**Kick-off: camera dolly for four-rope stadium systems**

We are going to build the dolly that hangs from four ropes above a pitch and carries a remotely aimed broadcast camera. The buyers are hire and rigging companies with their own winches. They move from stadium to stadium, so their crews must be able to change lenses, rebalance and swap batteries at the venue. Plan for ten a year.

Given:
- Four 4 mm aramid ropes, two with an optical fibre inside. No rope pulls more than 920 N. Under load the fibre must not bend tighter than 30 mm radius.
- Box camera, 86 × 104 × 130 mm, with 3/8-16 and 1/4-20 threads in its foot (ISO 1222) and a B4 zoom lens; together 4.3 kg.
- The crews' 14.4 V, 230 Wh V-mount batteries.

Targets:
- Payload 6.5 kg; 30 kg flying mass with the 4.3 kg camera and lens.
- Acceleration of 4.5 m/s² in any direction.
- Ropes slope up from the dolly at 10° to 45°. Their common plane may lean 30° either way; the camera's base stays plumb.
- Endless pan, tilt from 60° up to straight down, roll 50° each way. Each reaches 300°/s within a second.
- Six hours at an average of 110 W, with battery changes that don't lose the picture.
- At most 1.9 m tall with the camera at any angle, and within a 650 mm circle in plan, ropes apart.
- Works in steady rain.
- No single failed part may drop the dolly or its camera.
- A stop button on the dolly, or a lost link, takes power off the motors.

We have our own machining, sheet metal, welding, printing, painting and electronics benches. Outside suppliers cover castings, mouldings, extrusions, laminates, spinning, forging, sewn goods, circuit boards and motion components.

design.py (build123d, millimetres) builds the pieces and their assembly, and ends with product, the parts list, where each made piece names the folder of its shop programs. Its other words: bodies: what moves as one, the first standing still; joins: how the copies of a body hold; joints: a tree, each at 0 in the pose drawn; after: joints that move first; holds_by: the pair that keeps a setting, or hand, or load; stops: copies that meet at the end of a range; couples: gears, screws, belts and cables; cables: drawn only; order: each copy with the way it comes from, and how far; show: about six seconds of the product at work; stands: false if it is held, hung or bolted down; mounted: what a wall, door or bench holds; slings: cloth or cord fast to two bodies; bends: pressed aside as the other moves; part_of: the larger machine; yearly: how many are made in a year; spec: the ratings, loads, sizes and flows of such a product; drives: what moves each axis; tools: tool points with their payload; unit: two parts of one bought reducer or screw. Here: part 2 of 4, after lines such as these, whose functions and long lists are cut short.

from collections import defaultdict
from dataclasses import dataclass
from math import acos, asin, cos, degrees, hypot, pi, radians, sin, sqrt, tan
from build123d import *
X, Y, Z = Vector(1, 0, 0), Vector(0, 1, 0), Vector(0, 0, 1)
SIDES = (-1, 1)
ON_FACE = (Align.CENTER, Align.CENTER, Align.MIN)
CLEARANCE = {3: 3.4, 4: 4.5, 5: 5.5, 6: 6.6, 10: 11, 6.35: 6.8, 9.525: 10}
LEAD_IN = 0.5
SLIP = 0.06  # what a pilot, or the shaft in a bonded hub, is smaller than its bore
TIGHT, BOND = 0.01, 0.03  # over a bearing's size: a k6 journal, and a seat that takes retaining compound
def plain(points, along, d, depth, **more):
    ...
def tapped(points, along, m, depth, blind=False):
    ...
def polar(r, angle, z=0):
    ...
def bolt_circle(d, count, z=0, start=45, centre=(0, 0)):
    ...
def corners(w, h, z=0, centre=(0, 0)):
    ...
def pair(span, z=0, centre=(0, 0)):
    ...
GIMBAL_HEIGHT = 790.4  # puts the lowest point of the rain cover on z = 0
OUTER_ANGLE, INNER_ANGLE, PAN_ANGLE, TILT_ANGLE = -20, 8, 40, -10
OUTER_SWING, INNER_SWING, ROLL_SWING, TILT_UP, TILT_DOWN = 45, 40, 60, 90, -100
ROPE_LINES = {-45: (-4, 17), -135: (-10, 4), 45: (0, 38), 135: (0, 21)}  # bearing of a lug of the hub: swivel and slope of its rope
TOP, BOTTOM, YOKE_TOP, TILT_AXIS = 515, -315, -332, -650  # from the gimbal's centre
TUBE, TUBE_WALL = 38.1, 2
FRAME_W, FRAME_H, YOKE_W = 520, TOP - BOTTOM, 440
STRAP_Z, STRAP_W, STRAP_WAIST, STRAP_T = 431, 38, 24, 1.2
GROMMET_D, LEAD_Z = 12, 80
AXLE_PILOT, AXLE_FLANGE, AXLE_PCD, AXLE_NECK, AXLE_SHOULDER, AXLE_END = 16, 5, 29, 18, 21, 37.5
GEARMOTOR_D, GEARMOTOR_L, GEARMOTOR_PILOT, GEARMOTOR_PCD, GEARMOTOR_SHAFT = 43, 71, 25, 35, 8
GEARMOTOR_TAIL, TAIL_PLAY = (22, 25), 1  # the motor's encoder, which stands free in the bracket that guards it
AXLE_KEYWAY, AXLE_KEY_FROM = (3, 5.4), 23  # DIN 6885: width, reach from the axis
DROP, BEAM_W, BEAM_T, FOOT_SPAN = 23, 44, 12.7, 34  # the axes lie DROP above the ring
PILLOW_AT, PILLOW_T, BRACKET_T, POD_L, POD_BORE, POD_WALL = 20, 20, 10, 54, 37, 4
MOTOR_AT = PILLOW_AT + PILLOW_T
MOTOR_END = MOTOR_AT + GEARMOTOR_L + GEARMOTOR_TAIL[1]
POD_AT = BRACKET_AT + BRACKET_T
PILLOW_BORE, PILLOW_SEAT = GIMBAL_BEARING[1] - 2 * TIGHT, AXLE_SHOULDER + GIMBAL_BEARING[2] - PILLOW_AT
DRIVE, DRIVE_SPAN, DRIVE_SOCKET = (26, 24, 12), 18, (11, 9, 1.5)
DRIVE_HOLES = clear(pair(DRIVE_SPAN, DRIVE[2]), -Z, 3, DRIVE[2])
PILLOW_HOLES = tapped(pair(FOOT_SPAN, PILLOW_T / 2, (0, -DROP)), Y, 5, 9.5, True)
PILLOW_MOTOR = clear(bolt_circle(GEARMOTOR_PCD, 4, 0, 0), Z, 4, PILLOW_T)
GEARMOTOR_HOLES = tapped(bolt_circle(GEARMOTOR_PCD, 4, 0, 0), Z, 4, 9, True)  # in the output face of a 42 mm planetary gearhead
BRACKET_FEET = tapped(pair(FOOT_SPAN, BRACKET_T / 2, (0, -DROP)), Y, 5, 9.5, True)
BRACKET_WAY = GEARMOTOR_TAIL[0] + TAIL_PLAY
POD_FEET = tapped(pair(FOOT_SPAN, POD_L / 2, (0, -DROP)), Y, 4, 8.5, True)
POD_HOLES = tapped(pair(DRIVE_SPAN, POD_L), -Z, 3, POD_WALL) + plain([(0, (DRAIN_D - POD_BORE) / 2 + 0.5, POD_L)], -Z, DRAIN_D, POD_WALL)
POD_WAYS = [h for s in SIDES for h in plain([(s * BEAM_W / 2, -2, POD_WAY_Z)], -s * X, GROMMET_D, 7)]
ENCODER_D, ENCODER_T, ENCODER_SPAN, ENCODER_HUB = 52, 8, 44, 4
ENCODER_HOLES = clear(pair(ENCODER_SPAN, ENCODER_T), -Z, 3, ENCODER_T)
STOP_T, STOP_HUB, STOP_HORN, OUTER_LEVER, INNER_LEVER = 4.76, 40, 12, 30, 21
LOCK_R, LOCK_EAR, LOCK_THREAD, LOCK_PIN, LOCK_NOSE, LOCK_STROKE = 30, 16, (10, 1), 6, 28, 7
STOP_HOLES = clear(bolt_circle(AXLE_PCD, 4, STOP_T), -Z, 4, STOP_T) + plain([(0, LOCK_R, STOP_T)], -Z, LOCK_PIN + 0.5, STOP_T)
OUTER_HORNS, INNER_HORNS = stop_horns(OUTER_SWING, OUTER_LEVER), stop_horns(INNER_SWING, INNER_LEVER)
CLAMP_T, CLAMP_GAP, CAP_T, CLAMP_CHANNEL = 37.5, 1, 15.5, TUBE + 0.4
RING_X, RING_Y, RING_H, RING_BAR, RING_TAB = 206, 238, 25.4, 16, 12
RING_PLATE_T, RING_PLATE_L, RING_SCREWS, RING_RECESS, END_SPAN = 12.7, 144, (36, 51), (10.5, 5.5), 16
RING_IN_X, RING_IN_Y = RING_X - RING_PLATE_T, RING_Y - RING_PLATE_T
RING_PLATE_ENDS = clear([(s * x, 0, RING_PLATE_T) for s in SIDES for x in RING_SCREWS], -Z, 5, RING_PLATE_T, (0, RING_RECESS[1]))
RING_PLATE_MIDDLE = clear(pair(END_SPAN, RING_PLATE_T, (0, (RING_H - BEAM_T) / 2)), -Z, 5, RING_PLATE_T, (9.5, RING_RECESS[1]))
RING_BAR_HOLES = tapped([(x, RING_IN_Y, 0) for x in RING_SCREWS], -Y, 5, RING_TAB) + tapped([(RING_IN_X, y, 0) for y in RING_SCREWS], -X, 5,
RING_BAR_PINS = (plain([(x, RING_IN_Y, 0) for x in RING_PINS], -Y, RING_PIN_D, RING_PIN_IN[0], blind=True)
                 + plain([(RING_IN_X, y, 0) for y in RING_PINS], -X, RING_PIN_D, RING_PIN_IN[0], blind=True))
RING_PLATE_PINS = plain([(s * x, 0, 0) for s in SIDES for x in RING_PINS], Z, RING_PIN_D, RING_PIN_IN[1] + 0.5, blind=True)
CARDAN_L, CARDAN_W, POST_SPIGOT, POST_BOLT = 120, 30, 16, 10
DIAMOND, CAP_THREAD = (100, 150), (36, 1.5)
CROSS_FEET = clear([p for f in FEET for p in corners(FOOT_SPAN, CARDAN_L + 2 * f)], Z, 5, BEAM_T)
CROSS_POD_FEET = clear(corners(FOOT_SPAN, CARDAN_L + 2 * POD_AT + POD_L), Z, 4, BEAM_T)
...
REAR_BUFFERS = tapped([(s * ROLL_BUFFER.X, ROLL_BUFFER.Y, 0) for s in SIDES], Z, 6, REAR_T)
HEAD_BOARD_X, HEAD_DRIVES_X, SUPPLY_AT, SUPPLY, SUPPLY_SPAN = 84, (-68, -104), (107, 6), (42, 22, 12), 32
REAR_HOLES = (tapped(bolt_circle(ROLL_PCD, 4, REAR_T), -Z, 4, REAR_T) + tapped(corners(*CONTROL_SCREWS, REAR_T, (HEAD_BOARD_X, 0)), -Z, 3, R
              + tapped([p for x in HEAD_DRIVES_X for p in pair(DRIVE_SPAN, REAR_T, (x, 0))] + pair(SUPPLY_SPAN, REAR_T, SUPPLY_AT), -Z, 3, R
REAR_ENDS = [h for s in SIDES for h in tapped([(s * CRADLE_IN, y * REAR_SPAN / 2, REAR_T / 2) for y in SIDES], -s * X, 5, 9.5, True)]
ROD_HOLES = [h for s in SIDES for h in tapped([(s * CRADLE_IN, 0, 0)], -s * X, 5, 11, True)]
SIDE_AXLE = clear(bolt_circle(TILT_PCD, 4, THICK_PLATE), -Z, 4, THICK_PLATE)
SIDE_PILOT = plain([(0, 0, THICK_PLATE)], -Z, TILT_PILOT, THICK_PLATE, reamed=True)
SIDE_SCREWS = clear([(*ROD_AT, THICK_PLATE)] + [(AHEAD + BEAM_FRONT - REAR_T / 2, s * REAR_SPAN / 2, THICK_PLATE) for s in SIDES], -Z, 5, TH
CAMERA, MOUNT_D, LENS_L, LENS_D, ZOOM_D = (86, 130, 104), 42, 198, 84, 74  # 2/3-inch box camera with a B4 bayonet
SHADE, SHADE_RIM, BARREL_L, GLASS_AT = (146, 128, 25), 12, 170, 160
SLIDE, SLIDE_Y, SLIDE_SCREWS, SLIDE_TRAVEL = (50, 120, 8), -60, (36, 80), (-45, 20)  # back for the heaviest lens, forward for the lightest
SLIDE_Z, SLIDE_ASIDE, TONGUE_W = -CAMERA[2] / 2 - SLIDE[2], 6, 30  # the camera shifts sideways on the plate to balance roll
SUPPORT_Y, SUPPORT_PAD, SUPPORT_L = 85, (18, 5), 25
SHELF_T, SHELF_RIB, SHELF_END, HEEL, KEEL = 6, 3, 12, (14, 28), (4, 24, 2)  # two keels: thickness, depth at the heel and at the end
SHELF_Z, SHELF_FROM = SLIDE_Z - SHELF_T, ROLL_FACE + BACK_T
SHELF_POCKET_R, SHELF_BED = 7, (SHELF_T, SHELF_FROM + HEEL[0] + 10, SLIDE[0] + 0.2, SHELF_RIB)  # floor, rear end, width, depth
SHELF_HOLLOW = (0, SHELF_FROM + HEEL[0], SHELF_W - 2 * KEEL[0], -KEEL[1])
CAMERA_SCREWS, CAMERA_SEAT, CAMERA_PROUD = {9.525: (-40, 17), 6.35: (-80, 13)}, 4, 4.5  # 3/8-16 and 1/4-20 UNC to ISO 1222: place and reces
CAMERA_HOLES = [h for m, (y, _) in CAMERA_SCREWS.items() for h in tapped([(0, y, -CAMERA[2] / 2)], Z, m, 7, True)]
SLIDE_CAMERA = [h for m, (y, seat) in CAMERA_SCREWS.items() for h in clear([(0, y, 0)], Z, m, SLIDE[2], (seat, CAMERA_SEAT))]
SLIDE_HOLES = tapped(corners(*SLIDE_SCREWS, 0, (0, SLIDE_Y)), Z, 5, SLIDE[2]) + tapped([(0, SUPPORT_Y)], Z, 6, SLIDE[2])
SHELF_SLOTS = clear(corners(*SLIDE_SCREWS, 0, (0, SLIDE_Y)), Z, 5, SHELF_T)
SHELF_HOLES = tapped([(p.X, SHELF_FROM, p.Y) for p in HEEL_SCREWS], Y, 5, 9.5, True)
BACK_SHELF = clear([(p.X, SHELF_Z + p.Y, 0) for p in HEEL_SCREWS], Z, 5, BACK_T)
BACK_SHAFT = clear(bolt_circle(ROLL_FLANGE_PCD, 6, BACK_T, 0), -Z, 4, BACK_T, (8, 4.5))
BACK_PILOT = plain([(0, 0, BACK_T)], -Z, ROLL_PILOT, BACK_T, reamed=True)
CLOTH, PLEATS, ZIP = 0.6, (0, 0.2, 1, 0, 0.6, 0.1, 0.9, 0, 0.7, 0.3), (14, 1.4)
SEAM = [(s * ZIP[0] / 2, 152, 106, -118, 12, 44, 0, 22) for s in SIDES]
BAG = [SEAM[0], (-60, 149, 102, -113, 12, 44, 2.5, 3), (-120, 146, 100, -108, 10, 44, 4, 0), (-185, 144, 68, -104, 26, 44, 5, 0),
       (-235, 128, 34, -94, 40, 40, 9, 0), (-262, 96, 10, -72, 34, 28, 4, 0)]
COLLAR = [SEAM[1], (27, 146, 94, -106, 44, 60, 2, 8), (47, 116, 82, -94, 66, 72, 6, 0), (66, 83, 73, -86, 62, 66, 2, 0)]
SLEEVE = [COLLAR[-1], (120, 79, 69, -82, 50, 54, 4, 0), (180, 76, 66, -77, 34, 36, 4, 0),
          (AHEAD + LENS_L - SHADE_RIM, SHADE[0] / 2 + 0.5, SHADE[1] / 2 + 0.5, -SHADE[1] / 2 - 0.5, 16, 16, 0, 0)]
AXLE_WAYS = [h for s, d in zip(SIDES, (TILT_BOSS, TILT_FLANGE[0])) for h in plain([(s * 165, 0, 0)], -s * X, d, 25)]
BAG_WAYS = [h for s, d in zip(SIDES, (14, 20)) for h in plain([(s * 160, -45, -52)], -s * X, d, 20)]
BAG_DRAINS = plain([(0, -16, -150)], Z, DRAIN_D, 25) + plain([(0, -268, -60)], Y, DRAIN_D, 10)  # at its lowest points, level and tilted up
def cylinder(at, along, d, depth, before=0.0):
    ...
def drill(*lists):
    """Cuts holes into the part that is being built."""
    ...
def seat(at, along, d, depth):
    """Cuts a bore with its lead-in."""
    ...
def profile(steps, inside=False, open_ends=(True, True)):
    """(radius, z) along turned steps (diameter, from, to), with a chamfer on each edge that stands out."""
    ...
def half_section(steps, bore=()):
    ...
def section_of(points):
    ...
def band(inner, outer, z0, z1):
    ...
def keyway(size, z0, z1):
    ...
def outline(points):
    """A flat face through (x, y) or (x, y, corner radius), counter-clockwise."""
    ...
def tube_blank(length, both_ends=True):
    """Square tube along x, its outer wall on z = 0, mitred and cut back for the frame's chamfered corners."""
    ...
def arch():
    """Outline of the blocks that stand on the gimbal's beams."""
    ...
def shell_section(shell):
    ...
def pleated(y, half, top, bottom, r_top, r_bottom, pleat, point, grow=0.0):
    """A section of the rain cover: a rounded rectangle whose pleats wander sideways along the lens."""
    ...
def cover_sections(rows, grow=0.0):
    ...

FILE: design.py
def make_pillow_block(ear=False):
    with BuildPart() as piece:
        with BuildSketch():
            add(arch())
            if ear:
                lean = degrees(asin((BEAM_W - LOCK_EAR) / 2 / LOCK_R))
                foot, top = polar(BEAM_W / 2, lean), polar(LOCK_EAR / 2, lean) + LOCK_R * Y
                add(outline([(-foot.X, foot.Y), (foot.X, foot.Y), (top.X, top.Y), (-top.X, top.Y)]))
                with Locations((0, LOCK_R)):
                    Circle(LOCK_EAR / 2)
                    Circle(LOCK_THREAD[0] / 2, mode=Mode.SUBTRACT)
        extrude(amount=PILLOW_T)
        seat((0, 0, 0), Z, PILLOW_BORE, PILLOW_SEAT)
        seat((0, 0, PILLOW_T), -Z, GEARMOTOR_PILOT, PILLOW_T)
        drill(PILLOW_HOLES, PILLOW_MOTOR)
    return piece.part


def make_lock_block():
    """A pillow block with an ear for the plunger."""
    return make_pillow_block(ear=True)


def stop_plate(horns):
    with BuildPart() as piece:
        with BuildSketch():
            Circle(STOP_HUB / 2)
            SlotCenterPoint((0, LOCK_R / 2), (0, LOCK_R), LOCK_EAR)
            for horn in horns:
                SlotCenterPoint((horn.at.X / 2, horn.at.Y / 2), (horn.at.X, horn.at.Y), STOP_HORN)
            Circle(AXLE_NECK / 2 + 0.15, mode=Mode.SUBTRACT)
        extrude(amount=STOP_T)
        drill(STOP_HOLES, horns)
    return piece.part


def make_outer_stop():
    return stop_plate(OUTER_HORNS)


def make_inner_stop():
    return stop_plate(INNER_HORNS)


def make_motor_bracket():
    with BuildPart() as piece:
        extrude(arch(), BRACKET_T)
        Cylinder(BRACKET_WAY / 2, BRACKET_T, align=ON_FACE, mode=Mode.SUBTRACT)
        drill(BRACKET_FEET)
    return piece.part


def make_drive_pod():
    with BuildPart() as piece:
        extrude(arch(), POD_L)
        Cylinder(POD_BORE / 2, POD_L - POD_WALL, align=ON_FACE, mode=Mode.SUBTRACT)
        drill(POD_HOLES, POD_FEET, POD_WAYS)
    return piece.part


def make_cross_member():
    w, l = BEAM_W / 2, RING_IN_Y
    side = [(w, -l), (w, -DIAMOND[1] / 2, 20), (DIAMOND[0] / 2, 0, 20), (w, DIAMOND[1] / 2, 20), (w, l)]
    with BuildPart() as piece:
        extrude(outline(side + [(-p[0], -p[1], *p[2:]) for p in side]), BEAM_T)
        with BuildSketch(Plane.XY.offset(BEAM_T)):
            with Locations([(0, s * (CARDAN_L / 2 + MOTOR_POCKET_AT)) for s in SIDES]):
                RectangleRounded(*MOTOR_POCKET[:2], 7)
        extrude(amount=-MOTOR_POCKET[2], mode=Mode.SUBTRACT)
        Cylinder(CAP_THREAD[0] / 2, BEAM_T, align=ON_FACE, mode=Mode.SUBTRACT)
        drill(CROSS_FEET, CROSS_POD_FEET, CROSS_EYES, CROSS_ENDS)
    return piece.part


def make_motor_arm():
    with BuildPart() as piece:
        extrude(outline([(-BEAM_W / 2, ARM_FROM), (BEAM_W / 2, ARM_FROM), (BEAM_W / 2, POD_AT), (-BEAM_W / 2, POD_AT)]), BEAM_T)
        with BuildSketch(Plane.XY.offset(BEAM_T)):
            with Locations((0, MOTOR_POCKET_AT)):
                RectangleRounded(*MOTOR_POCKET[:2], 7)
        extrude(amount=-MOTOR_POCKET[2], mode=Mode.SUBTRACT)
        drill(ARM_FEET, ARM_END)
    return piece.part


def make_ring_plate():
    half = RING_PLATE_L / 2
    with BuildPart() as piece:
        extrude(Plane.XZ * outline([(-half, 0), (half, 0), (half - RING_PLATE_T, RING_PLATE_T), (RING_PLATE_T - half, RING_PLATE_T)]), RING_H / 2, both=True)
        with BuildSketch(Plane.XY.offset(RING_PLATE_T)):
            with Locations(pair(sum(RING_SCREWS))):
                SlotCenterToCenter(RING_SCREWS[1] - RING_SCREWS[0], RING_RECESS[0])
        extrude(amount=-RING_RECESS[1], mode=Mode.SUBTRACT)
        drill(RING_PLATE_ENDS, RING_PLATE_MIDDLE, RING_PLATE_PINS)
    return piece.part


def make_ring_bar():
    """One diagonal of the ring, with a tab at each end that lies behind a ring plate."""
    a, b, tip = Vector(RING_IN_X, RING_PLATE_L / 2), Vector(RING_PLATE_L / 2, RING_IN_Y), BEAM_W / 2 + 0.2
    way = (b - a).normalized()
    inner = a + Vector(-way.Y, way.X) * RING_BAR
    x, y = RING_IN_X - RING_TAB, RING_IN_Y - RING_TAB
    with BuildPart() as piece:
        extrude(outline([(a.X, tip), (a.X, a.Y), (b.X, b.Y), (tip, b.Y), (tip, y), (inner.X + (y - inner.Y) * way.X / way.Y, y, 8),
                         (x, inner.Y + (x - inner.X) * way.Y / way.X, 8), (x, tip)]), RING_H / 2, both=True)
        drill(RING_BAR_HOLES, RING_BAR_PINS)
    return piece.part


def make_red_cap():
    """Closes the opening through which a socket reaches the head of the post's bolt."""
    with BuildPart() as piece:
        Cylinder(RED_CAP_D / 2, RED_CAP_H, align=ON_FACE)
        fillet(piece.edges().sort_by(Axis.Z)[-1], RED_CAP_R)
        revolve(half_section([(CAP_THREAD[0], -RED_CAP_NECK, 1)]), Axis.Z)
        revolve(band(RED_CAP_RELIEF[0], RED_CAP_D, *RED_CAP_RELIEF[1:]), Axis.Z, mode=Mode.SUBTRACT)
        d, z0, z1 = RED_CAP_BORE[0]
        seat((0, 0, z0), Z, d, z1 - z0)
    return piece.part


def make_cardan_block():
    with BuildPart() as piece:
        Box(CARDAN_W, CARDAN_L, CARDAN_W)
        seat((0, 0, CARDAN_W / 2), -Z, POST_SPIGOT, SPIGOT_SEAT)
        drill(CARDAN_BOLT, CARDAN_PINS, CARDAN_ENDS)
    return piece.part


def make_hub_post():
    with BuildPart() as piece:
        revolve(half_section(POST, POST_BORE), Axis.Z)
        drill(POST_PINS)
    return piece.part


def make_rope_hub():
    with BuildPart() as piece:
        with BuildSketch() as plan:
            for bearing in (0, 90):
                SlotCenterToCenter(2 * SWIVEL_R, HUB_LUG, rotation=bearing)
            fillet([v for v in plan.vertices() if hypot(v.X, v.Y) < HUB_LUG], 7)
        extrude(amount=HUB_T)
        seat((0, 0, 0), Z, POST_SPIGOT, SPIGOT_SEAT)
        drill(HUB_BOLT, HUB_PINS, HUB_EYES)
    return piece.part


def make_swivel_fork():
    ear, high, tip = FORK_EAR / 2, FORK_H / 2, FORK_L + EYE_D / 2
    near, far = ROPE_ENTRY + HUB_T / 2, ROPE_ENTRY - HUB_T / 2
    brow, heel = polar(EYE_D / 2, 70) + FORK_L * X, polar(ear, -110)
    with BuildPart() as piece:
        with BuildSketch(Plane.XZ):
            add(outline([(-ear - 1, -high), (FORK_THROAT + 3, -high), (brow.X, -brow.Y), (brow.X, brow.Y), (FORK_THROAT + 3, high), (-ear - 1, high)]))
            with Locations((FORK_L, 0)):
                Circle(EYE_D / 2)
            RectangleRounded(2 * FORK_THROAT, PIN_L, 3.25, mode=Mode.SUBTRACT)
            Rectangle(FORK_THROAT, PIN_L, align=(Align.MAX, Align.CENTER), mode=Mode.SUBTRACT)
        extrude(amount=FORK_EAR, both=True)
        with BuildSketch() as plan:
            Circle(ear)
            add(outline([(heel.X, heel.Y), (FORK_THROAT, far), (tip + 1, far), (tip + 1, near), (0, near)]))
            fillet(plan.vertices().sort_by_distance((ear, near, 0))[0], 5)
        extrude(amount=high, both=True, mode=Mode.INTERSECT)
        drill(FORK_BOLT, FORK_EYE)
    return piece.part


def make_rope_cheek():
    ear = JAW_SPAN / 2 + 6
    with BuildPart() as piece:
        with BuildSketch():
            Circle(EYE_D / 2)
            add(outline([(0, -EYE_D / 2), (DRUM_AT[0], DRUM_AT[1] - CHEEK_D / 2), (DRUM_AT[0], 22), (0, EYE_D / 2)]))
            add(JAW_AT * outline([(-3, -32), (ear, -14), (ear, 6, 6), (-ear, 6, 6), (-ear, -3, 6)]))
            with Locations(DRUM_AT):
                Circle(CHEEK_D / 2)
                Circle(DRUM_SPIGOT / 2 + 0.15, mode=Mode.SUBTRACT)
            for *place, d in CHEEK_WINDOWS:
                with Locations(tuple(place)):
                    Circle(d / 2, mode=Mode.SUBTRACT)
        extrude(amount=PLATE)
        drill(CHEEK_EYE, CHEEK_SCREWS, CHEEK_BOLTS)
    return piece.part


def make_rope_drum():
    with BuildPart() as piece:
        revolve(half_section(DRUM, DRUM_BORE), Axis.Z)
        drill(DRUM_HOLES)
    return piece.part


def make_tail_jaw():
    with BuildPart() as piece:
        Box(*JAW, align=ON_FACE)
        with Locations((0, 0, JAW[2] - JAW_GROOVE[1])):
            Box(JAW_GROOVE[0], JAW[1], JAW_GROOVE[1], align=ON_FACE, mode=Mode.SUBTRACT)
        drill(JAW_HOLES)
    return piece.part


def make_tail_socket():
    (_, start, end), (small, large, length) = TAIL[0], TAIL_CONE
    with BuildPart() as piece:
        revolve(section_of(profile(TAIL) + [(large / 2, end), (small / 2, end - length), (small / 2, start + LEAD_IN), (small / 2 + LEAD_IN, start)]), Axis.Z)
        revolve(band(TAIL_NECK[0], TAIL_D + 1, *TAIL_NECK[1:]), Axis.Z, mode=Mode.SUBTRACT)
    return piece.part


def make_hinge_pin():
    with BuildPart() as piece:
        revolve(half_section(PIN, PIN_BORE), Axis.Z)
    return piece.part


# ================================================================ made pieces: hood
def make_hood():
    with BuildPart() as piece:
        revolve(shell_section(HOOD), Axis.Z)
        Box(HOOD[0] + 2, NOTCH_W, HOOD_NOTCH, align=ON_FACE, mode=Mode.SUBTRACT)
        drill(HOOD_HOLES, HOOD_EYE)
    return piece.part


def make_hood_base():
    with BuildPart() as piece:
        Cylinder(HOOD_BASE_D / 2, PLATE, align=ON_FACE)
        drill(HOOD_BASE_BOLTS, HOOD_BASE_WALLS, HOOD_BASE_UNITS, HOOD_BASE_LUGS, HOOD_BASE_STUD, HOOD_BASE_WAYS)
    return piece.part


def make_cover_lug():
    lean = LUG[2] / 2 * tan(radians(TAPER))
    with BuildPart() as piece:
        extrude(Plane.XZ * outline([(-LUG[0], 0), (lean, 0), (-lean, LUG[2]), (-LUG[0], LUG[2])]), LUG[1] / 2, both=True)
        drill(LUG_HOLES)
    return piece.part


def make_chassis_wall():
    t, r, h, f = WALL_T, WALL_BEND, WALL_H, WALL_FLANGE
    with BuildPart() as piece:
        extrude(Plane.YZ * outline([(-t, 0, r + t), (f, 0), (f, t), (0, t, r), (0, h, r + t), (-f, h), (-f, h - t), (-t, h - t, r)]), WALL_W / 2, both=True)
        with BuildSketch(Plane.XZ):
            with Locations((0, V_PLATE_Z)):
                RectangleRounded(*WALL_WINDOW, 8)
        extrude(amount=t, mode=Mode.SUBTRACT)
        drill(WALL_SCREWS, WALL_CLINCHES)
    return piece.part


def make_chassis_deck():
    with BuildPart() as piece:
        with BuildSketch() as plan:
            Rectangle(DECK, DECK)
            chamfer(plan.vertices(), DECK_CUT)
            RectangleRounded(DECK_WINDOW, DECK_WINDOW, 15, mode=Mode.SUBTRACT)
        extrude(amount=PLATE)
        drill(DECK_SCREWS, DECK_STANDOFFS)
    return piece.part


def board_holes(screws):
    return plain(corners(*screws, BOARD_T), -Z, 3.2, BOARD_T)


def make_power_board():
    with BuildPart() as piece:
        Box(*POWER_BOARD, BOARD_T, align=ON_FACE)
        drill(board_holes(POWER_SCREWS))
    return piece.part


def make_stabiliser_board():
    with BuildPart() as piece:
        Box(*CONTROL_BOARD, BOARD_T, align=ON_FACE)
        drill(board_holes(CONTROL_SCREWS))
    return piece.part


# ================================================================ made pieces: pan
def make_pan_dome():
    with BuildPart() as piece:
        revolve(shell_section(DOME), Axis.Z)
        Box(DOME[0] + 2, NOTCH_W, DOME_NOTCH, align=ON_FACE, mode=Mode.SUBTRACT)
        drill(DOME_HOLES)
    return piece.part


def make_pan_base():
    with BuildPart() as piece:
        with BuildSketch():
            Circle(PAN_BASE_D / 2)
            with Locations([h.at for h in PAN_BASE_MOTOR]):
                SlotCenterToCenter(TENSION_SLOT, CLEARANCE[4], rotation=90, mode=Mode.SUBTRACT)
        extrude(amount=PLATE)
        drill(PAN_BASE_WAYS, PAN_BASE_HOUSING, PAN_BASE_LUGS, PAN_BASE_PILLARS, PAN_BASE_TAPPED)
    return piece.part


def make_pan_housing():
    with BuildPart() as piece:
        revolve(half_section(PAN_HOUSING, PAN_HOUSING_BORE), Axis.Z)
        revolve(band(0, *PAN_GROOVE), Axis.Z, mode=Mode.SUBTRACT)
        drill(PAN_HOUSING_HOLES)
    return piece.part


def make_bearing_spacer():
    with BuildPart() as piece:
        revolve(half_section(SPACER, SPACER_BORE), Axis.Z)
    return piece.part

def make_inner_spacer():
    with BuildPart() as piece:
        revolve(half_section(INNER_SPACER, INNER_SPACER_BORE), Axis.Z)
    return piece.part


def make_pan_spindle():
    with BuildPart() as piece:
        revolve(half_section(SPINDLE, SPINDLE_BORE), Axis.Z)
        for d, z0, z1 in (SPINDLE_RELIEF, SPINDLE_GROOVE):
            revolve(band(d, SPINDLE_NECK, z0, z1), Axis.Z, mode=Mode.SUBTRACT)
        with BuildSketch(Plane((KEY_FLOOR, 0, KEY_Z), x_dir=Z, z_dir=X)):
            SlotOverall(*KEY[:2])
        extrude(amount=KEY[2], mode=Mode.SUBTRACT)
        drill(SPINDLE_HOLES)
    return piece.part


def belt_grooves(d, teeth):
    with BuildSketch() as sketch:
        with PolarLocations(d / 2, teeth):
            SlotOverall(2 * GROOVE_DEPTH, GROOVE_W)
        with PolarLocations(d / 2, teeth):
            Rectangle(2, GROOVE_W, align=(Align.MIN, Align.CENTER))
    return sketch.sketch


def make_pan_pulley():
    with BuildPart() as piece:
        revolve(half_section(PULLEY, PULLEY_BORE), Axis.Z)
        keyway(PULLEY_KEYWAY, PAN_STACK, PULLEY_TO)
        with Locations(bolt_circle(*PULLEY_WINDOWS[:2], 0, 30)):
            Cylinder(PULLEY_WINDOWS[2] / 2, PULLEY_TO, align=ON_FACE, mode=Mode.SUBTRACT)
        extrude(belt_grooves(PULLEY_D, PULLEY_TEETH), PULLEY_TO, mode=Mode.SUBTRACT)
    return piece.part


def make_spider_pillar():
    with BuildPart() as piece:
        Cylinder(PILLAR_D / 2, PILLAR_H, align=ON_FACE)
        drill(PILLAR_HOLES)
    return piece.part


def make_encoder_spider():
    with BuildPart() as piece:
        with BuildSketch():
            Circle(ENCODER_D / 2 + 2)
            for x, y in PILLARS:
                SlotCenterPoint((x / 2, y / 2), (x, y), 16)
            Circle(SPINDLE_BORE[0][0] / 2 + 0.25, mode=Mode.SUBTRACT)
        extrude(amount=PLATE)
        drill(SPIDER_SCREWS, SPIDER_HOLES)
    return piece.part


# ================================================================ made pieces: yoke and tilt
def make_yoke_saddle():
    with BuildPart() as piece:
        with BuildSketch() as plan:
            Rectangle(*SADDLE)
            chamfer(plan.vertices(), SADDLE_CUT)
        extrude(amount=-SADDLE_H)
        with Locations((0, 0, -SADDLE_H)):
            Box(SADDLE[0], CLAMP_CHANNEL, TUBE, align=ON_FACE, mode=Mode.SUBTRACT)
        seat((0, 0, 0), -Z, YOKE_SPIGOT, SADDLE_RECESS)
        Cylinder(SADDLE_WAY / 2, 2 * SADDLE_WEB, mode=Mode.SUBTRACT)
        drill(SADDLE_HOLES, SADDLE_CHEEKS)
    return piece.part


def make_yoke_bridge():
    with BuildPart() as piece:
        add(tube_blank(YOKE_W))
        drill(BRIDGE_SCREWS, BRIDGE_HOLES)
    return piece.part


def make_drive_leg():
    with BuildPart() as piece:
        add(tube_blank(LEG_L, both_ends=False))
        drill(LEG_SCREWS, LEG_FOOT_SCREWS, LEG_WAYS[1], LEG_BLOCK_HOLES, LEG_DRAIN)
    return piece.part


def make_socket_block():
    with BuildPart() as piece:
        with BuildSketch():
            SlotCenterToCenter(SOCKET_PITCH, SOCKET_BLOCK_W)
        extrude(amount=SOCKET_BLOCK_H)
        drill(SOCKET_BLOCK_WAYS, SOCKET_BLOCK_SCREWS)
    return piece.part


def make_idler_leg():
    with BuildPart() as piece:
        add(tube_blank(LEG_L, both_ends=False))
        drill(LEG_SCREWS, LEG_FOOT_SCREWS, LEG_WAYS[-1], IDLER_DRAIN, LEG_BUFFER)
    return piece.part


def make_motor_plug():
    with BuildPart() as piece:
        with BuildSketch():
            RectangleRounded(PLUG_W, PLUG_W, 2)
        extrude(amount=PLUG_L)
        drill(PLUG_PILOT, PLUG_GEARBOX, PLUG_MOTOR, PLUG_SIDES)
    return piece.part


def make_idler_housing():
    neck = GEARBOX / 2
    with BuildPart() as piece:
        with BuildSketch():
            Circle(IDLER_D / 2)
            knee = polar(IDLER_D / 2, 35)
            Polygon((-knee.X, knee.Y), (knee.X, knee.Y), (TUBE / 2, neck), (-TUBE / 2, neck), align=None)
            with Locations((0, neck)):
                Rectangle(IDLER_D, IDLER_D, align=(Align.CENTER, Align.MIN), mode=Mode.SUBTRACT)
        extrude(amount=TUBE)
        with BuildSketch(Plane((0, neck, TUBE / 2), x_dir=X, z_dir=Y)):
            RectangleRounded(PLUG_W, PLUG_W, 2)
        extrude(amount=PLUG_L)
        seat((0, 0, TUBE), -Z, *TILT_BEARING[1:])
        seat((0, 0, 0), Z, TILT_SEAL[1], TUBE)
        drill(IDLER_RETAINER, IDLER_ENCODER, IDLER_SIDES, IDLER_BUFFER)
    return piece.part


def make_bearing_retainer():
    with BuildPart() as piece:
        revolve(band(RETAINER_BORE, IDLER_D, 0, PLATE), Axis.Z)
        drill(RETAINER_HOLES)
    return piece.part


def make_axle_cap():
    with BuildPart() as piece:
        Cylinder(END_CAP_D / 2, PLATE, align=ON_FACE)
        drill(END_CAP_HOLES)
    return piece.part


def make_idler_axle():
    with BuildPart() as piece:
        revolve(half_section(IDLER_AXLE, IDLER_AXLE_BORE), Axis.Z)
        drill(IDLER_FLANGE_HOLES, IDLER_AXLE_HOLES)
    return piece.part


def make_tilt_stop():
    """Its two horns meet the buffer on the idler leg at the ends of the range."""
    with BuildPart() as piece:
        with BuildSketch():
            Circle(TILT_FLANGE[0] / 2 + 1)
            for s, end in zip(SIDES, (TILT_UP, TILT_DOWN)):
                root, reach = polar((TILT_BUFFER[1] + STOP_HORN) / 2, 90 * s - end), polar(TILT_BUFFER_R + 2, -end)
                SlotCenterPoint(root + reach / 2, root + reach, STOP_HORN)
            Circle(TILT_BOSS / 2 + 0.15, mode=Mode.SUBTRACT)
        extrude(amount=THICK_PLATE)
        drill(TILT_STOP_HOLES)
    return piece.part


def make_tilt_hub():
    with BuildPart() as piece:
        revolve(half_section(TILT_HUB, TILT_HUB_BORE), Axis.Z)
        keyway(TILT_HUB_KEYWAY, *TILT_HUB_BORE[1][1:])
        drill(TILT_FLANGE_HOLES, TILT_HUB_SET)
    return piece.part


# ================================================================ made pieces: cradle and roll
def make_cradle_side():
    nose, (y, z), rear = TILT_FLANGE[0] / 2, ROD_AT, REAR_H / 2 + 2
    with BuildPart() as piece:
        with BuildSketch():
            Circle(nose)
            add(outline([(0, -nose), (0, nose), (y, z + 11, 9), (AHEAD + BEAM_BACK - 2, rear, 6), (AHEAD + BEAM_BACK - 2, -rear, 6)]))
            add(outline([(y, z - CRADLE_WEB, 8), (AHEAD + BEAM_FRONT + 6, 20, 8), (AHEAD + BEAM_FRONT + 6, CRADLE_WEB - rear, 8),
                         (-28, CRADLE_WEB - nose, 8), (-28, 24, 8)]), mode=Mode.SUBTRACT)
        extrude(amount=THICK_PLATE)
        drill(SIDE_PILOT, SIDE_AXLE, SIDE_SCREWS)
    return piece.part


def make_cradle_rod():
    with BuildPart() as piece:
        Cylinder(ROD_D / 2, 2 * CRADLE_IN, rotation=(0, 90, 0))
        drill(ROD_HOLES)
    return piece.part


def make_rear_beam():
    with BuildPart() as piece:
        with BuildSketch() as plan:
            Rectangle(2 * CRADLE_IN, REAR_H)
            Circle(REAR_BOSS / 2)
            fillet([v for v in plan.vertices() if abs(v.X) < REAR_BOSS / 2 and abs(abs(v.Y) - REAR_H / 2) < 0.01], 8)
        extrude(amount=REAR_T)
        seat((0, 0, REAR_T), -Z, ROLL_SPIGOT, ROLL_RECESS)
        seat((0, 0, REAR_T - ROLL_RECESS), -Z, ROLL_FRONT[1] + BOND, ROLL_FRONT[2])
        Cylinder(ROLL_LIP / 2, REAR_T, align=ON_FACE, mode=Mode.SUBTRACT)
        drill(REAR_HOLES, REAR_BUFFERS, REAR_ENDS)
    return piece.part


def make_roll_housing():
    with BuildPart() as piece:
        revolve(half_section(ROLL_HOUSING, ROLL_HOUSING_BORE), Axis.Z)
        drill(ROLL_HOUSING_SCREWS, ROLL_HOUSING_HOLES)
    return piece.part


def make_roll_shaft():
    with BuildPart() as piece:
        revolve(half_section(ROLL_SHAFT, ROLL_SHAFT_BORE), Axis.Z)
        revolve(band(ROLL_GROOVE[0], ROLL_FRONT[1], *ROLL_GROOVE[1:]), Axis.Z, mode=Mode.SUBTRACT)
        drill(ROLL_SHAFT_HOLES)
    return piece.part


def make_back_plate():
    half, foot = SHELF_W / 2, SHELF_Z - KEEL[1]
    with BuildPart() as piece:
        with BuildSketch():
            Circle(half)
            add(outline([(-half, foot, 2), (half, foot, 2), (half, 0), (-half, 0)]))
        extrude(amount=BACK_T)
        drill(BACK_PILOT, BACK_SHAFT, BACK_SHELF)
    return piece.part


def make_camera_shelf():
    heel, rib = SHELF_FROM + HEEL[0], SHELF_T + SHELF_RIB
    side = [(SHELF_FROM, -KEEL[1]), (heel, -KEEL[1]), (SHELF_END, -KEEL[2]), (SHELF_END, rib), (heel, rib, 8), (heel, HEEL[1]), (SHELF_FROM, HEEL[1])]
    with BuildPart() as piece:
        extrude(Plane.YZ * outline(side), SHELF_W / 2, both=True)
        for z, y, width, depth in (SHELF_BED, SHELF_HOLLOW):
            with BuildSketch(Plane.XY.offset(z)):
                with Locations((0, y)):
                    RectangleRounded(width, SHELF_END - SHELF_FROM, SHELF_POCKET_R, align=(Align.CENTER, Align.MIN))
            extrude(amount=depth, mode=Mode.SUBTRACT)
        with BuildSketch():
            with Locations([h.at + Y * sum(SLIDE_TRAVEL) / 2 for h in SHELF_SLOTS]):
                SlotCenterToCenter(SLIDE_TRAVEL[1] - SLIDE_TRAVEL[0], CLEARANCE[5], rotation=90)
        extrude(amount=SHELF_T, mode=Mode.SUBTRACT)
        drill(SHELF_HOLES)
    return piece.part


def make_balance_plate():
    """Its tongue carries the lens support."""
    back, front = (SLIDE_Y + s * SLIDE[1] / 2 for s in SIDES)
    side = [(SLIDE[0] / 2, back, 7), (SLIDE[0] / 2, front), (TONGUE_W / 2, SUPPORT_Y + 9, 7)]
    with BuildPart() as piece:
        extrude(outline(side + [(-p[0], *p[1:]) for p in side[::-1]]), SLIDE[2])
        for hole in SLIDE_CAMERA:
            for width, depth in (hole.seat, (hole.d, hole.depth)):
                with BuildSketch(Plane(hole.at)):
                    SlotCenterToCenter(2 * SLIDE_ASIDE, width)
                extrude(amount=depth, mode=Mode.SUBTRACT)
        drill(SLIDE_HOLES)
    return piece.part


def make_rain_bag():
    outer = cover_sections(BAG, CLOTH)
    with BuildPart() as piece:
        loft([outer[0]] + [Pos(0, -CLOTH * row[0] / BAG[-1][0], 0) * face for row, face in zip(BAG[1:], outer[1:])])
        loft(cover_sections(BAG), mode=Mode.SUBTRACT)
        drill(AXLE_WAYS, BAG_WAYS, BAG_DRAINS)
    return piece.part


def make_rain_collar():
    with BuildPart() as piece:
        loft([pleated(*row, CLOTH * slant) for row, slant in zip(COLLAR, (1, 1.3, 1.6, 1.6))])
        loft(cover_sections(COLLAR), mode=Mode.SUBTRACT)
        drill(AXLE_WAYS)
    return piece.part


def make_lens_sleeve():
    with BuildPart() as piece:
        loft(cover_sections(SLEEVE, CLOTH))
        loft(cover_sections(SLEEVE), mode=Mode.SUBTRACT)
    return piece.part


def make_trim_weight():
    with BuildPart() as piece:
        revolve(half_section(WEIGHT, WEIGHT_BORE), Axis.Z)
    return piece.part


# ================================================================ bought pieces
CAP_HEADS = {3: (5.5, 2.5), 4: (7, 3), 5: (8.5, 4), 6: (10, 5), 10: (16, 8)}  # ISO 4762: head, key
BUTTON_HEADS = {3: (5.7, 2), 4: (7.6, 2.5), 5: (9.5, 3), 10: (17.5, 6)}  # ISO 7380: head, key
LOCK_NUTS = {4: (7, 3.2, 5), 6: (10, 5.2, 7), 10: (16, 8.4, 11.4)}  # ISO 10511: flats, hexagon, height
WASHERS = {5: (5.3, 10, 1), 10: (10.5, 20, 2)}  # ISO 7089
THUMB_SCREW_L, CAMERA_SCREW_L, STANDOFF_STUD, SWITCH_BUSH, SWITCH_NUT, SHAFT_NUT = 10, SLIDE[2] - CAMERA_SEAT + CAMERA_PROUD, 4, 11, (18, 6), (38, 9)
PLUG_GRIP, BUTTON_BUSH, BUTTON_L, BUTTON_NECK = 6, 12, 28, 31
THIN_NUTS = {6: (10, 3, 3), 8: (13, 4, 4), 12: (14, 2.5, 2.5), 16: (19, 4, 4)}


def hexagon(flats, z=0):
    return Face(Wire.make_polygon(bolt_circle(flats / cos(pi / 6), 6, z, 0)))


def make_cap_screw(m, length):
    head, key = CAP_HEADS[m]
    with BuildPart() as piece:
        revolve(section_of([(0, -length), (m / 2, -length), (m / 2, 0), (head / 2, 0), (head / 2, m), (0, m)]), Axis.Z)
        extrude(hexagon(key, m), -0.55 * m, mode=Mode.SUBTRACT)
    return piece.part


def make_button_screw(m, length):
    head, key = BUTTON_HEADS[m]
    with BuildPart() as piece:
        revolve(section_of([(0, -length), (m / 2, -length), (m / 2, 0), (head / 2, 0), (head / 2 - 0.08 * m, 0.22 * m), (0.42 * m, 0.55 * m), (0, 0.55 * m)]), Axis.Z)
        extrude(hexagon(key, 0.55 * m), -0.35 * m, mode=Mode.SUBTRACT)
    return piece.part


def make_post_bolt():
    with BuildPart() as piece:
        add(make_cap_screw(POST_BOLT, POST_BOLT_L))
        drill(plain([(0, -POST_BOLT / 2, -POST_BOLT_PIN)], Y, POST_PIN[0], POST_BOLT))
    return piece.part


def make_set_screw(m, length):
    with BuildPart() as piece:
        revolve(half_section([(m, -length, 0)]), Axis.Z)
        extrude(hexagon(m / 2), -0.4 * length, mode=Mode.SUBTRACT)
    return piece.part


def make_thumb_screw():
    with BuildPart() as piece:
        revolve(half_section([(4, -THUMB_SCREW_L, 0), (8, 0, 6), (16, 6, 9.5)]), Axis.Z)
    return piece.part


def make_camera_screw(m):
    with BuildPart() as piece:
        revolve(half_section([(m, -CAMERA_SCREW_L, 0), (CAMERA_SCREWS[m][1] - 1, 0, 3.5)]), Axis.Z)
        extrude(hexagon(4, 3.5), -3, mode=Mode.SUBTRACT)
    return piece.part


def make_nut(m, flats, body, height):
    with BuildPart() as piece:
        extrude(hexagon(flats), body)
        Cylinder(0.46 * flats, height, align=ON_FACE)
        Cylinder(m / 2, height, align=ON_FACE, mode=Mode.SUBTRACT)
    return piece.part


def make_ring(bore, outside, width):
    with BuildPart() as piece:
        revolve(band(bore, outside, 0, width), Axis.Z)
    return piece.part


def make_clip(bore, outside, width, mouth):
    with BuildPart() as piece:  # without its lugs
        revolve(band(bore, outside, 0, width), Axis.Z)
        keyway((mouth, outside), 0, width)
    return piece.part


def make_spring_pin(d, inside, outside):
    with BuildPart() as piece:  # as it sits in its holes; free, it is a twentieth thicker
        revolve(half_section([(d + 0.06, -inside, outside)]), Axis.Z)
        Cylinder(0.3 * d, 2 * inside, mode=Mode.SUBTRACT)
    return piece.part


def make_flanged_bush():
    with BuildPart() as piece:
        revolve(band(PIN_D, BUSH_D + 0.06, -BUSH_L, 0), Axis.Z)
        revolve(band(PIN_D, BUSH_FLANGE[0], 0, BUSH_FLANGE[1]), Axis.Z)
    return piece.part


def make_plunger():
    with BuildPart() as piece:
        extrude(hexagon(12), 5)
        revolve(half_section([(LOCK_THREAD[0], -LOCK_NOSE, 1)]), Axis.Z)
        revolve(band(0, LOCK_PIN + SLIP, -LOCK_NOSE, 5), Axis.Z, mode=Mode.SUBTRACT)
        revolve(band(0, LOCK_PIN + 1.5, -LOCK_STROKE, 3), Axis.Z, mode=Mode.SUBTRACT)
    return piece.part


def make_plunger_pin():
    """Drawn back, in its rest position."""
    with BuildPart() as piece:
        revolve(half_section([(LOCK_PIN, -LOCK_NOSE - 0.5, 5 + LOCK_STROKE), (15, 5 + LOCK_STROKE, 17 + LOCK_STROKE)]), Axis.Z)
        revolve(band(0, LOCK_PIN + 1.4, 0, 3), Axis.Z)
    return piece.part


def make_clinch_nut():
    with BuildPart() as piece:
        revolve(section_of([(2, -0.9), (CLINCH_D / 2, -0.9), (CLINCH_D / 2, 0), (3.95, 0), (3.95, 2), (2, 2)]), Axis.Z)
    return piece.part


def make_standoff():
    with BuildPart() as piece:
        extrude(hexagon(5), STANDOFF_H)
        add(cylinder((0, 0, 0), -Z, 3, STANDOFF_STUD))
        add(cylinder((0, 0, STANDOFF_H), -Z, 3, STANDOFF_H - 0.8), mode=Mode.SUBTRACT)
    return piece.part


def make_shaft_nut():
    with BuildPart() as piece:
        revolve(band(SPINDLE_THREAD[0], SHAFT_NUT[0], 0, SHAFT_NUT[1]), Axis.Z)
        with PolarLocations(SHAFT_NUT[0] / 2, 4):
            Box(4, 5, SHAFT_NUT[1], align=ON_FACE, mode=Mode.SUBTRACT)
    return piece.part


def make_key():
    with BuildPart() as piece:
        with BuildSketch():
            SlotOverall(*KEY[:2])
        extrude(amount=KEY[2])
    return piece.part


def race(bore, outside):
    return bore + 0.32 * (outside - bore)


def make_inner_ring(bore, outside, width):
    return make_ring(bore, race(bore, outside), width)


def make_outer_ring(bore, outside, width):
    a, b, c = race(bore, outside) / 2 + 0.03, race(outside, bore) / 2, outside / 2
    with BuildPart() as piece:
        revolve(section_of([(a, 0.3), (b, 0.3), (b, 0), (c, 0), (c, width), (b, width), (b, width - 0.3), (a, width - 0.3)]), Axis.Z)
    return piece.part


def make_grommet(d, grip):
    a, b, c = d / 2 - 1.5, d / 2, d / 2 + 1.5
    with BuildPart() as piece:
        revolve(section_of([(a, 1.5), (c, 1.5), (c, 0), (b, 0), (b, -grip), (c, -grip), (b, -grip - 1.5), (a, -grip - 1.5)]), Axis.Z)
    return piece.part


def make_leg_socket():
    tail, flange, neck, step = SOCKET_TAIL[0] / 2, SOCKET_FLANGE[0] / 2, LEG_THREAD[0] / 2, SOCKET_TAIL[1] - SOCKET_BACK
    with BuildPart() as piece:
        revolve(section_of([(0, -SOCKET_BACK), (tail, -SOCKET_BACK), (tail, step), (flange, step), (flange, -TUBE_WALL), (neck, -TUBE_WALL), (neck, LEG_SOCKET_L), (0, LEG_SOCKET_L)]), Axis.Z)
    return piece.part


def make_fibre_coupler():
    d, (low, high) = COUPLER_THREAD[0], COUPLER_ENDS
    with BuildPart() as piece:
        revolve(half_section([(d, low, -2), (13, -2, 0), (d, 0, high)]), Axis.Z)
    return piece.part


def make_plug(m, length, lead_d):
    """Coupling nut, body and boot; its socket ends on z = 0."""
    nut, body = m / 2 + 1.5, m / 2
    with BuildPart() as piece:
        revolve(section_of([(0, 0), (body, 0), (body, -PLUG_GRIP), (nut, -PLUG_GRIP), (nut, 5), (body, 6), (body, 0.6 * length), (lead_d / 2 + 0.5, length), (0, length)]), Axis.Z)
    return piece.part


def make_stud():
    with BuildPart() as piece:
        revolve(half_section([(6, -STUD_L, 0)]), Axis.Z)
    return piece.part


def make_cable_bush():
    with BuildPart() as piece:
        revolve(half_section([(GROMMET_D + 0.3, -6, 0), (GROMMET_D + 3, 0, 1.5)], [(9, -6, 1.5)]), Axis.Z)
    return piece.part


def make_gearmotor():
    with BuildPart() as piece:
        revolve(half_section([(GEARMOTOR_PILOT - SLIP, -2, 0), (GEARMOTOR_D - 1, 0, 38), (GEARMOTOR_D - 5, 38, 42), (GEARMOTOR_D, 42, 60), (GEARMOTOR_D - 5, 60, 63),
                              (GEARMOTOR_D - 1, 63, GEARMOTOR_L), (GEARMOTOR_TAIL[0], GEARMOTOR_L, MOTOR_END - MOTOR_AT)], [(GEARMOTOR_SHAFT + 0.04, -2, 8), (14.04, 8, 14)]), Axis.Z)
        drill(GEARMOTOR_HOLES)
    return piece.part


def make_gearmotor_shaft():
    with BuildPart() as piece:
        revolve(half_section([(GEARMOTOR_SHAFT - 0.02, AXLE_KEY_FROM - 1, MOTOR_AT + 8.1), (13.9, MOTOR_AT + 8.1, MOTOR_AT + 13.9)]), Axis.Z)
        with Locations((0, 0, AXLE_KEY_FROM + 1)):
            Box(AXLE_KEYWAY[1] - 0.2, AXLE_KEYWAY[0], 12, align=(Align.MIN, Align.CENTER, Align.MIN))
    return piece.part


def make_module(size, holes):
    with BuildPart() as piece:
        with BuildSketch():
            RectangleRounded(*size[:2], 5)
        extrude(amount=size[2])
        drill(holes)
    return piece.part


def make_servo_drive():
    wide, high, out = DRIVE_SOCKET
    with BuildPart() as piece:
        add(make_module(DRIVE, DRIVE_HOLES))
        with Locations((0, 0, DRIVE[2] / 2)):  # a keyed socket on each long side, and a row of them on top
            Box(wide, DRIVE[1] + 2 * out, high)
        Box(wide, 2 * high, DRIVE[2] + out, align=ON_FACE)
    return piece.part


def hub_screw(shaft):
    """The set screw of an encoder's hub, which a key reaches through the case."""
    return tapped([(0, shaft / 2 + ENCODER_HUB, ENCODER_T / 2)], -Y, 3, ENCODER_HUB)


def make_encoder(shaft, outside=ENCODER_D, holes=ENCODER_HOLES):
    with BuildPart() as piece:
        revolve(band(shaft + 2 * ENCODER_HUB + 0.1, outside, 0, ENCODER_T), Axis.Z)
        drill(holes, plain([(0, outside / 2, ENCODER_T / 2)], -Y, 4, outside / 2))
    return piece.part


def make_encoder_hub(shaft):
    with BuildPart() as piece:
        revolve(band(shaft + SLIP, shaft + 2 * ENCODER_HUB, 1, ENCODER_T - 0.5), Axis.Z)
        drill(hub_screw(shaft))
    return piece.part


def make_slip_ring():
    with BuildPart() as piece:
        revolve(half_section([(SLIP_RING_D, -SLIP_RING_L, 0), (34, 0, SLIP_RING_FLANGE), (18, SLIP_RING_FLANGE, 11.5)], [(6.06, -SLIP_RING_L, -4)]), Axis.Z)
        drill(SLIP_RING_HOLES)
    return piece.part


def make_slip_ring_rotor():
    with BuildPart() as piece:
        revolve(half_section([(SLIP_ROTOR[0], -SLIP_RING_L - SLIP_ROTOR[1], -SLIP_RING_L - 0.1), (6, -SLIP_RING_L - 0.1, -4.1)]), Axis.Z)
    return piece.part


def d_shaft(d, z0, z1):
    """A shaft with a flat, or the bore that takes it."""
    return cylinder((0, 0, z0), Z, d, z1 - z0) - Solid.make_box(d, d, z1 - z0, Plane((d / 2 - 0.5, -d / 2, z0)))

def make_pan_motor():
    with BuildPart() as piece:
        revolve(half_section([(PAN_MOTOR[0], 0, PAN_MOTOR[1]), (30, PAN_MOTOR[1], PAN_MOTOR[1] + 2)], [(PAN_MOTOR_SHAFT + 0.06, 4, PAN_MOTOR[1] + 2)]), Axis.Z)
        drill(PAN_MOTOR_HOLES)
    return piece.part


def make_pan_rotor():
    with BuildPart() as piece:
        add(cylinder((0, 0, 4.1), Z, PAN_MOTOR_SHAFT, PULLEY_FROM - 5.1))
        add(d_shaft(PAN_MOTOR_SHAFT, PULLEY_FROM - 1, PULLEY_TO + 1))
    return piece.part


def make_pan_pinion():
    with BuildPart() as piece:
        revolve(band(0, PINION_D, PULLEY_FROM, PULLEY_TO), Axis.Z)
        extrude(belt_grooves(PINION_D, PINION_TEETH), PULLEY_TO, mode=Mode.SUBTRACT)
        for z in (PULLEY_FROM - 1, PULLEY_TO):
            revolve(band(0, PINION_D + 6, z, z + 1), Axis.Z)
        add(d_shaft(PAN_MOTOR_SHAFT + SLIP, PULLEY_FROM - 1, PULLEY_TO + 1), mode=Mode.SUBTRACT)
    return piece.part


def belt_loop(grow):
    big, small, centre = PULLEY_D / 2 + grow, PINION_D / 2 + grow, Vector(0, BELT_CENTRES)
    a = asin((big - small) / BELT_CENTRES) * 180 / pi
    wrap = Edge.make_three_point_arc(polar(big, 180 - a), polar(big, 270), polar(big, a))
    turn = Edge.make_three_point_arc(*(centre + polar(small, t) for t in (a, 90, 180 - a)))
    return Face(Wire([wrap, Edge.make_line(wrap @ 1, turn @ 0), turn, Edge.make_line(turn @ 1, wrap @ 0)]))


def make_pan_belt():
    with BuildPart() as piece:  # its back without the teeth
        extrude(belt_loop(BELT_BACK), BELT_W / 2, both=True)
        extrude(belt_loop(0), BELT_W / 2, both=True, mode=Mode.SUBTRACT)
    return piece.part


def make_tilt_gearbox():
    with BuildPart() as piece:
        Box(GEARBOX_W, GEARBOX, GEARBOX)
        chamfer(piece.edges().filter_by(Axis.X), 3)
        add(cylinder((0, 0, GEARBOX / 2), Z, PLUG_BORE - SLIP, 2))
        add(cylinder((-GEARBOX_W / 2, 0, 0), -X, 22, 2))
        for p in corners(38, 38):
            add(cylinder((-GEARBOX_W / 2, p.X, p.Y), X, 6, 3), mode=Mode.SUBTRACT)
        Cylinder(GEARBOX_SHAFT / 2 + 0.03, GEARBOX, rotation=(0, 90, 0), mode=Mode.SUBTRACT)
        Cylinder(18.5, 8.2, rotation=(0, 90, 0), mode=Mode.SUBTRACT)
        add(cylinder((0, 0, 17), Z, 10.06, GEARBOX), mode=Mode.SUBTRACT)
        drill(GEARBOX_HOLES)
    return piece.part


def make_gearbox_output():
    middle = LEG_X - CRADLE_OUT
    with BuildPart() as piece:
        revolve(half_section([(GEARBOX_SHAFT, 14, middle - 4), (36, middle - 4, middle + 4), (GEARBOX_SHAFT, middle + 4, middle + GEARBOX_W / 2)]), Axis.Z)
        with Locations((0, 0, 16)):
            Box(TILT_HUB_KEYWAY[1] - 0.3, TILT_HUB_KEYWAY[0], 20, align=(Align.MIN, Align.CENTER, Align.MIN))
    return piece.part


def make_gearbox_input():
    with BuildPart() as piece:
        add(cylinder((0, 0, 18.6), Z, 10, 26.4))
        add(d_shaft(TILT_MOTOR_SHAFT, 33, 45), mode=Mode.SUBTRACT)
    return piece.part


def make_tilt_motor():
    with BuildPart() as piece:
        revolve(half_section([(PLUG_BORE - SLIP, -2, 0), (TILT_MOTOR[0], 0, TILT_MOTOR[1])], [(TILT_MOTOR_SHAFT + 0.06, -2, 50)]), Axis.Z)
        drill(TILT_MOTOR_HOLES)
    return piece.part


def make_tilt_rotor():
    with BuildPart() as piece:
        add(cylinder((0, 0, -4), Z, TILT_MOTOR_SHAFT, 53.9))
        add(d_shaft(TILT_MOTOR_SHAFT, -15, -4))
    return piece.part


def v_wedge(grow=0.0):
    """The dovetailed wedge of a V-mount, its point down."""
    def level(z, flare):
        return Face(Wire.make_polygon([(-6 - flare, -20, z), (6 + flare, -20, z), (16 + flare, 20, z), (-16 - flare, 20, z)]))
    return Solid.make_loft([level(V_PLATE[2] - 5 - grow, 3 + 0.6 * grow).outer_wire(), level(V_PLATE[2], 0).outer_wire()])


def v_latch():
    return Solid.extrude(Face(Wire.make_polygon([(-5, 50, V_PLATE[2]), (-5, 56, V_PLATE[2]), (-5, 50, V_PLATE[2] + 0.6)])), 10 * X)


def make_v_plate():
    with BuildPart() as piece:
        with BuildSketch():
            RectangleRounded(*V_PLATE[:2], 6)
        extrude(amount=V_PLATE[2])
        add(v_wedge(0.2), mode=Mode.SUBTRACT)
        with Locations((0, 20, V_PLATE[2])):
            Box(40, V_PLATE[1], 5.2, align=(Align.CENTER, Align.MIN, Align.MAX), mode=Mode.SUBTRACT)
        with Locations(pair(58)):
            add(v_latch())
        drill(V_PLATE_HOLES)
    return piece.part


def make_battery():
    with BuildPart() as piece:
        with Locations((0, 0, V_PLATE[2])):
            Box(*BATTERY, align=ON_FACE)
        chamfer(piece.edges().group_by(Axis.Z)[-1], 8)
        add(v_wedge())
        with Locations(pair(58)):
            add(v_latch(), mode=Mode.SUBTRACT)
    return piece.part


CONVERTER_SOCKETS = {"fibre 1": (18, 122), "fibre 2": (30, 122), "video": (-24, 100), "supply": (-30, 124), "remote": (-16, 124)}


def make_converter():
    with BuildPart() as piece:
        Box(*CONVERTER, align=ON_FACE)
        for x, z in CONVERTER_SOCKETS.values():
            add(cylinder((x, -CONVERTER[1] / 2, z), -Y, 10, 8))
        drill(CONVERTER_HOLES)
    return piece.part


def make_switch():
    with BuildPart() as piece:
        Box(28, 18, 24, align=(Align.CENTER, Align.CENTER, Align.MAX))
        revolve(half_section([(SWITCH_THREAD[0], -1, SWITCH_BUSH), (5, SWITCH_BUSH, SWITCH_BUSH + 18)]), Axis.Z)
    return piece.part


def make_stop_button():
    with BuildPart() as piece:
        revolve(half_section([(14, -BUTTON_L, -BUTTON_BUSH), (BUTTON_THREAD[0], -BUTTON_BUSH, 0), (22, 0, 24), (14, 24, BUTTON_NECK)]), Axis.Z)
    return piece.part


def make_stop_button_head():
    with BuildPart() as piece:
        revolve(section_of([(0, 0), (15, 0), (15, 7), (12, 10), (0, 11)]), Axis.Z)
    return piece.part


def strap_loop(grow):
    x, over = FRAME_W / 2 + grow, TUBE / 2 + 2.3 + grow
    side = [(FRAME_W / 2 - TUBE, -over), (x - 14, -over), (x, -TUBE / 2 - grow), (x, TUBE / 2 + grow), (x - 14, over), (FRAME_W / 2 - TUBE, over), (0, 14 + grow)]
    return outline(side + [(-a, -b) for a, b in side])


def make_guard_strap():
    edge = [(-FRAME_W, -STRAP_W / 2), (-220, -STRAP_W / 2), (-150, -STRAP_WAIST / 2), (150, -STRAP_WAIST / 2), (220, -STRAP_W / 2), (FRAME_W, -STRAP_W / 2)]
    with BuildPart() as piece:
        extrude(strap_loop(STRAP_T), STRAP_W, both=True)
        extrude(strap_loop(0), STRAP_W, both=True, mode=Mode.SUBTRACT)
        extrude(Plane.XZ * outline(edge + [(-a, -b) for a, b in edge]), TUBE, both=True, mode=Mode.INTERSECT)
    return piece.part


CAMERA_PLUGS, CAMERA_REMOTE = [Vector(s * 29, -CAMERA[1], 30) for s in SIDES], Vector(0, -CAMERA[1], -12)


def make_camera():
    with BuildPart() as piece:
        with BuildSketch(Plane.XZ):
            RectangleRounded(CAMERA[0], CAMERA[2], 8)
        extrude(amount=CAMERA[1])
        add(cylinder((0, 0, 0), -Y, MOUNT_D + 0.04, 10), mode=Mode.SUBTRACT)
        add(cylinder((0, -4, 0), -Y, MOUNT_D + 8, 2.2), mode=Mode.SUBTRACT)
        with BuildSketch(Plane.XZ):
            with PolarLocations(MOUNT_D / 2, 3, -90):
                Rectangle(6, 13)
        extrude(amount=5, mode=Mode.SUBTRACT)
        for spot in CAMERA_PLUGS:
            add(cylinder(spot, -Y, 14, 18))
        add(cylinder(CAMERA_REMOTE, -Y, 12, 4))
        drill(CAMERA_HOLES)
    return piece.part


def rounded(size, grow=0.0):
    w, h, r = size[0] / 2 + grow, size[1] / 2 + grow, size[2] + grow
    return outline([(w, -h, r), (w, h, r), (-w, h, r), (-w, -h, r)])


def make_lens():
    barrel = [(MOUNT_D, -9, 0), (58, 0, 25), (68, 25, 60), (ZOOM_D, 60, 100), (70, 100, 112), (LENS_D, 112, BARREL_L)]
    with BuildPart() as piece:
        revolve(half_section(barrel, [(LENS_D - 8, GLASS_AT, BARREL_L)]), Axis.Z)
        with BuildSketch(Plane.XY.offset(-6)):
            with PolarLocations(MOUNT_D / 2, 3, 90):
                Rectangle(5, 12)
        extrude(amount=2)
        with BuildSketch(Plane.XY.offset(56)):
            with Locations((-43, 0)):
                RectangleRounded(26, 46, 12)
        extrude(amount=80)
        for wall, mode in ((0, Mode.ADD), (3, Mode.SUBTRACT)):
            rim = Plane.XY.offset(LENS_L - SHADE_RIM) * rounded(SHADE, -wall)
            loft([Plane.XY.offset(BARREL_L) * rounded((LENS_D + 4, LENS_D + 4, 42), -2 * wall), rim], mode=mode)
            extrude(rim, SHADE_RIM, mode=mode)
    return piece.part


def make_sleeve_strap():
    with BuildPart() as piece:
        extrude(rounded(SHADE, STRAP_T), SHADE_RIM)
        extrude(rounded(SHADE), SHADE_RIM, mode=Mode.SUBTRACT)
    return piece.part


def make_zip(keep):
    with BuildPart() as piece:  # closed, without its slider
        loft(cover_sections(SEAM, ZIP[1]))
        loft(cover_sections(SEAM), mode=Mode.SUBTRACT)
        drill(AXLE_WAYS)
        split(bisect_by=Plane.XY, keep=keep)
    return piece.part


def make_lens_support():
    with BuildPart() as piece:
        revolve(half_section([(6, -SUPPORT_L, 0), (SUPPORT_PAD[0], 0, SUPPORT_PAD[1])]), Axis.Z)
    return piece.part


def make_lens_glass():
    with BuildPart() as piece:
        Cylinder(LENS_D / 2 - 4, 6, align=ON_FACE)
    return piece.part


# ================================================================ where everything stands, in the order of assembly
def facing(origin, z_dir, x_dir):
    return Plane(origin, x_dir=x_dir, z_dir=z_dir).location


def point(frame, p):
    return (frame * Pos(p)).position


def heading(frame, way):
    return [round(v, 6) for v in point(frame, way) - frame.position]


def up(z):
    return Pos(0, 0, z)


FLIP = Rot(180, 0, 0)
FRAME = up(GIMBAL_HEIGHT)
RING = FRAME * Rot(OUTER_ANGLE, 0, 0)
HUB = RING * Rot(0, INNER_ANGLE, 0)
ATTIC, PAN = FRAME * up(HOOD_FLOOR), FRAME * up(PAN_FLOOR)
YOKE = FRAME * Rot(0, 0, PAN_ANGLE)
AXLES = YOKE * up(TILT_AXIS)
CRADLE = AXLES * Rot(TILT_ANGLE, 0, 0)
SWIVELS = {f"swivel {k}": HUB * Rot(0, 0, bearing) * Pos(SWIVEL_R, 0, HUB_Z + HUB_T / 2) * Rot(0, 0, aside) for k, (bearing, (aside, _)) in enumerate(ROPE_LINES.items(), 1)}
ROPES = {f"rope {k}": SWIVELS[f"swivel {k}"] * Pos(FORK_L, ROPE_ENTRY) * Rot(90, 0, 0) * Rot(0, 0, slope) for k, (_, slope) in enumerate(ROPE_LINES.values(), 1)}
CARRIER = CRADLE * Pos(0, AHEAD, 0)
REAR = CARRIER * facing((0, BEAM_FRONT, 0), -Y, X)
POWER_PLACE = ATTIC * up(WALL_H + PLATE + STANDOFF_H)
PAN_BOARD_PLACE, HEAD_BOARD_PLACE = PAN * Pos(*PAN_BOARD_AT, STANDOFF_H), REAR * Pos(HEAD_BOARD_X, 0, REAR_T + STANDOFF_H)
PLACES, JOINS = defaultdict(list), []
BODIES = {body: [] for body in ("frame", "ring", "inner lock", "outer lock", "hub", *SWIVELS, *ROPES, "pan rotor", "yoke", "tilt rotor", "cradle", "camera")}
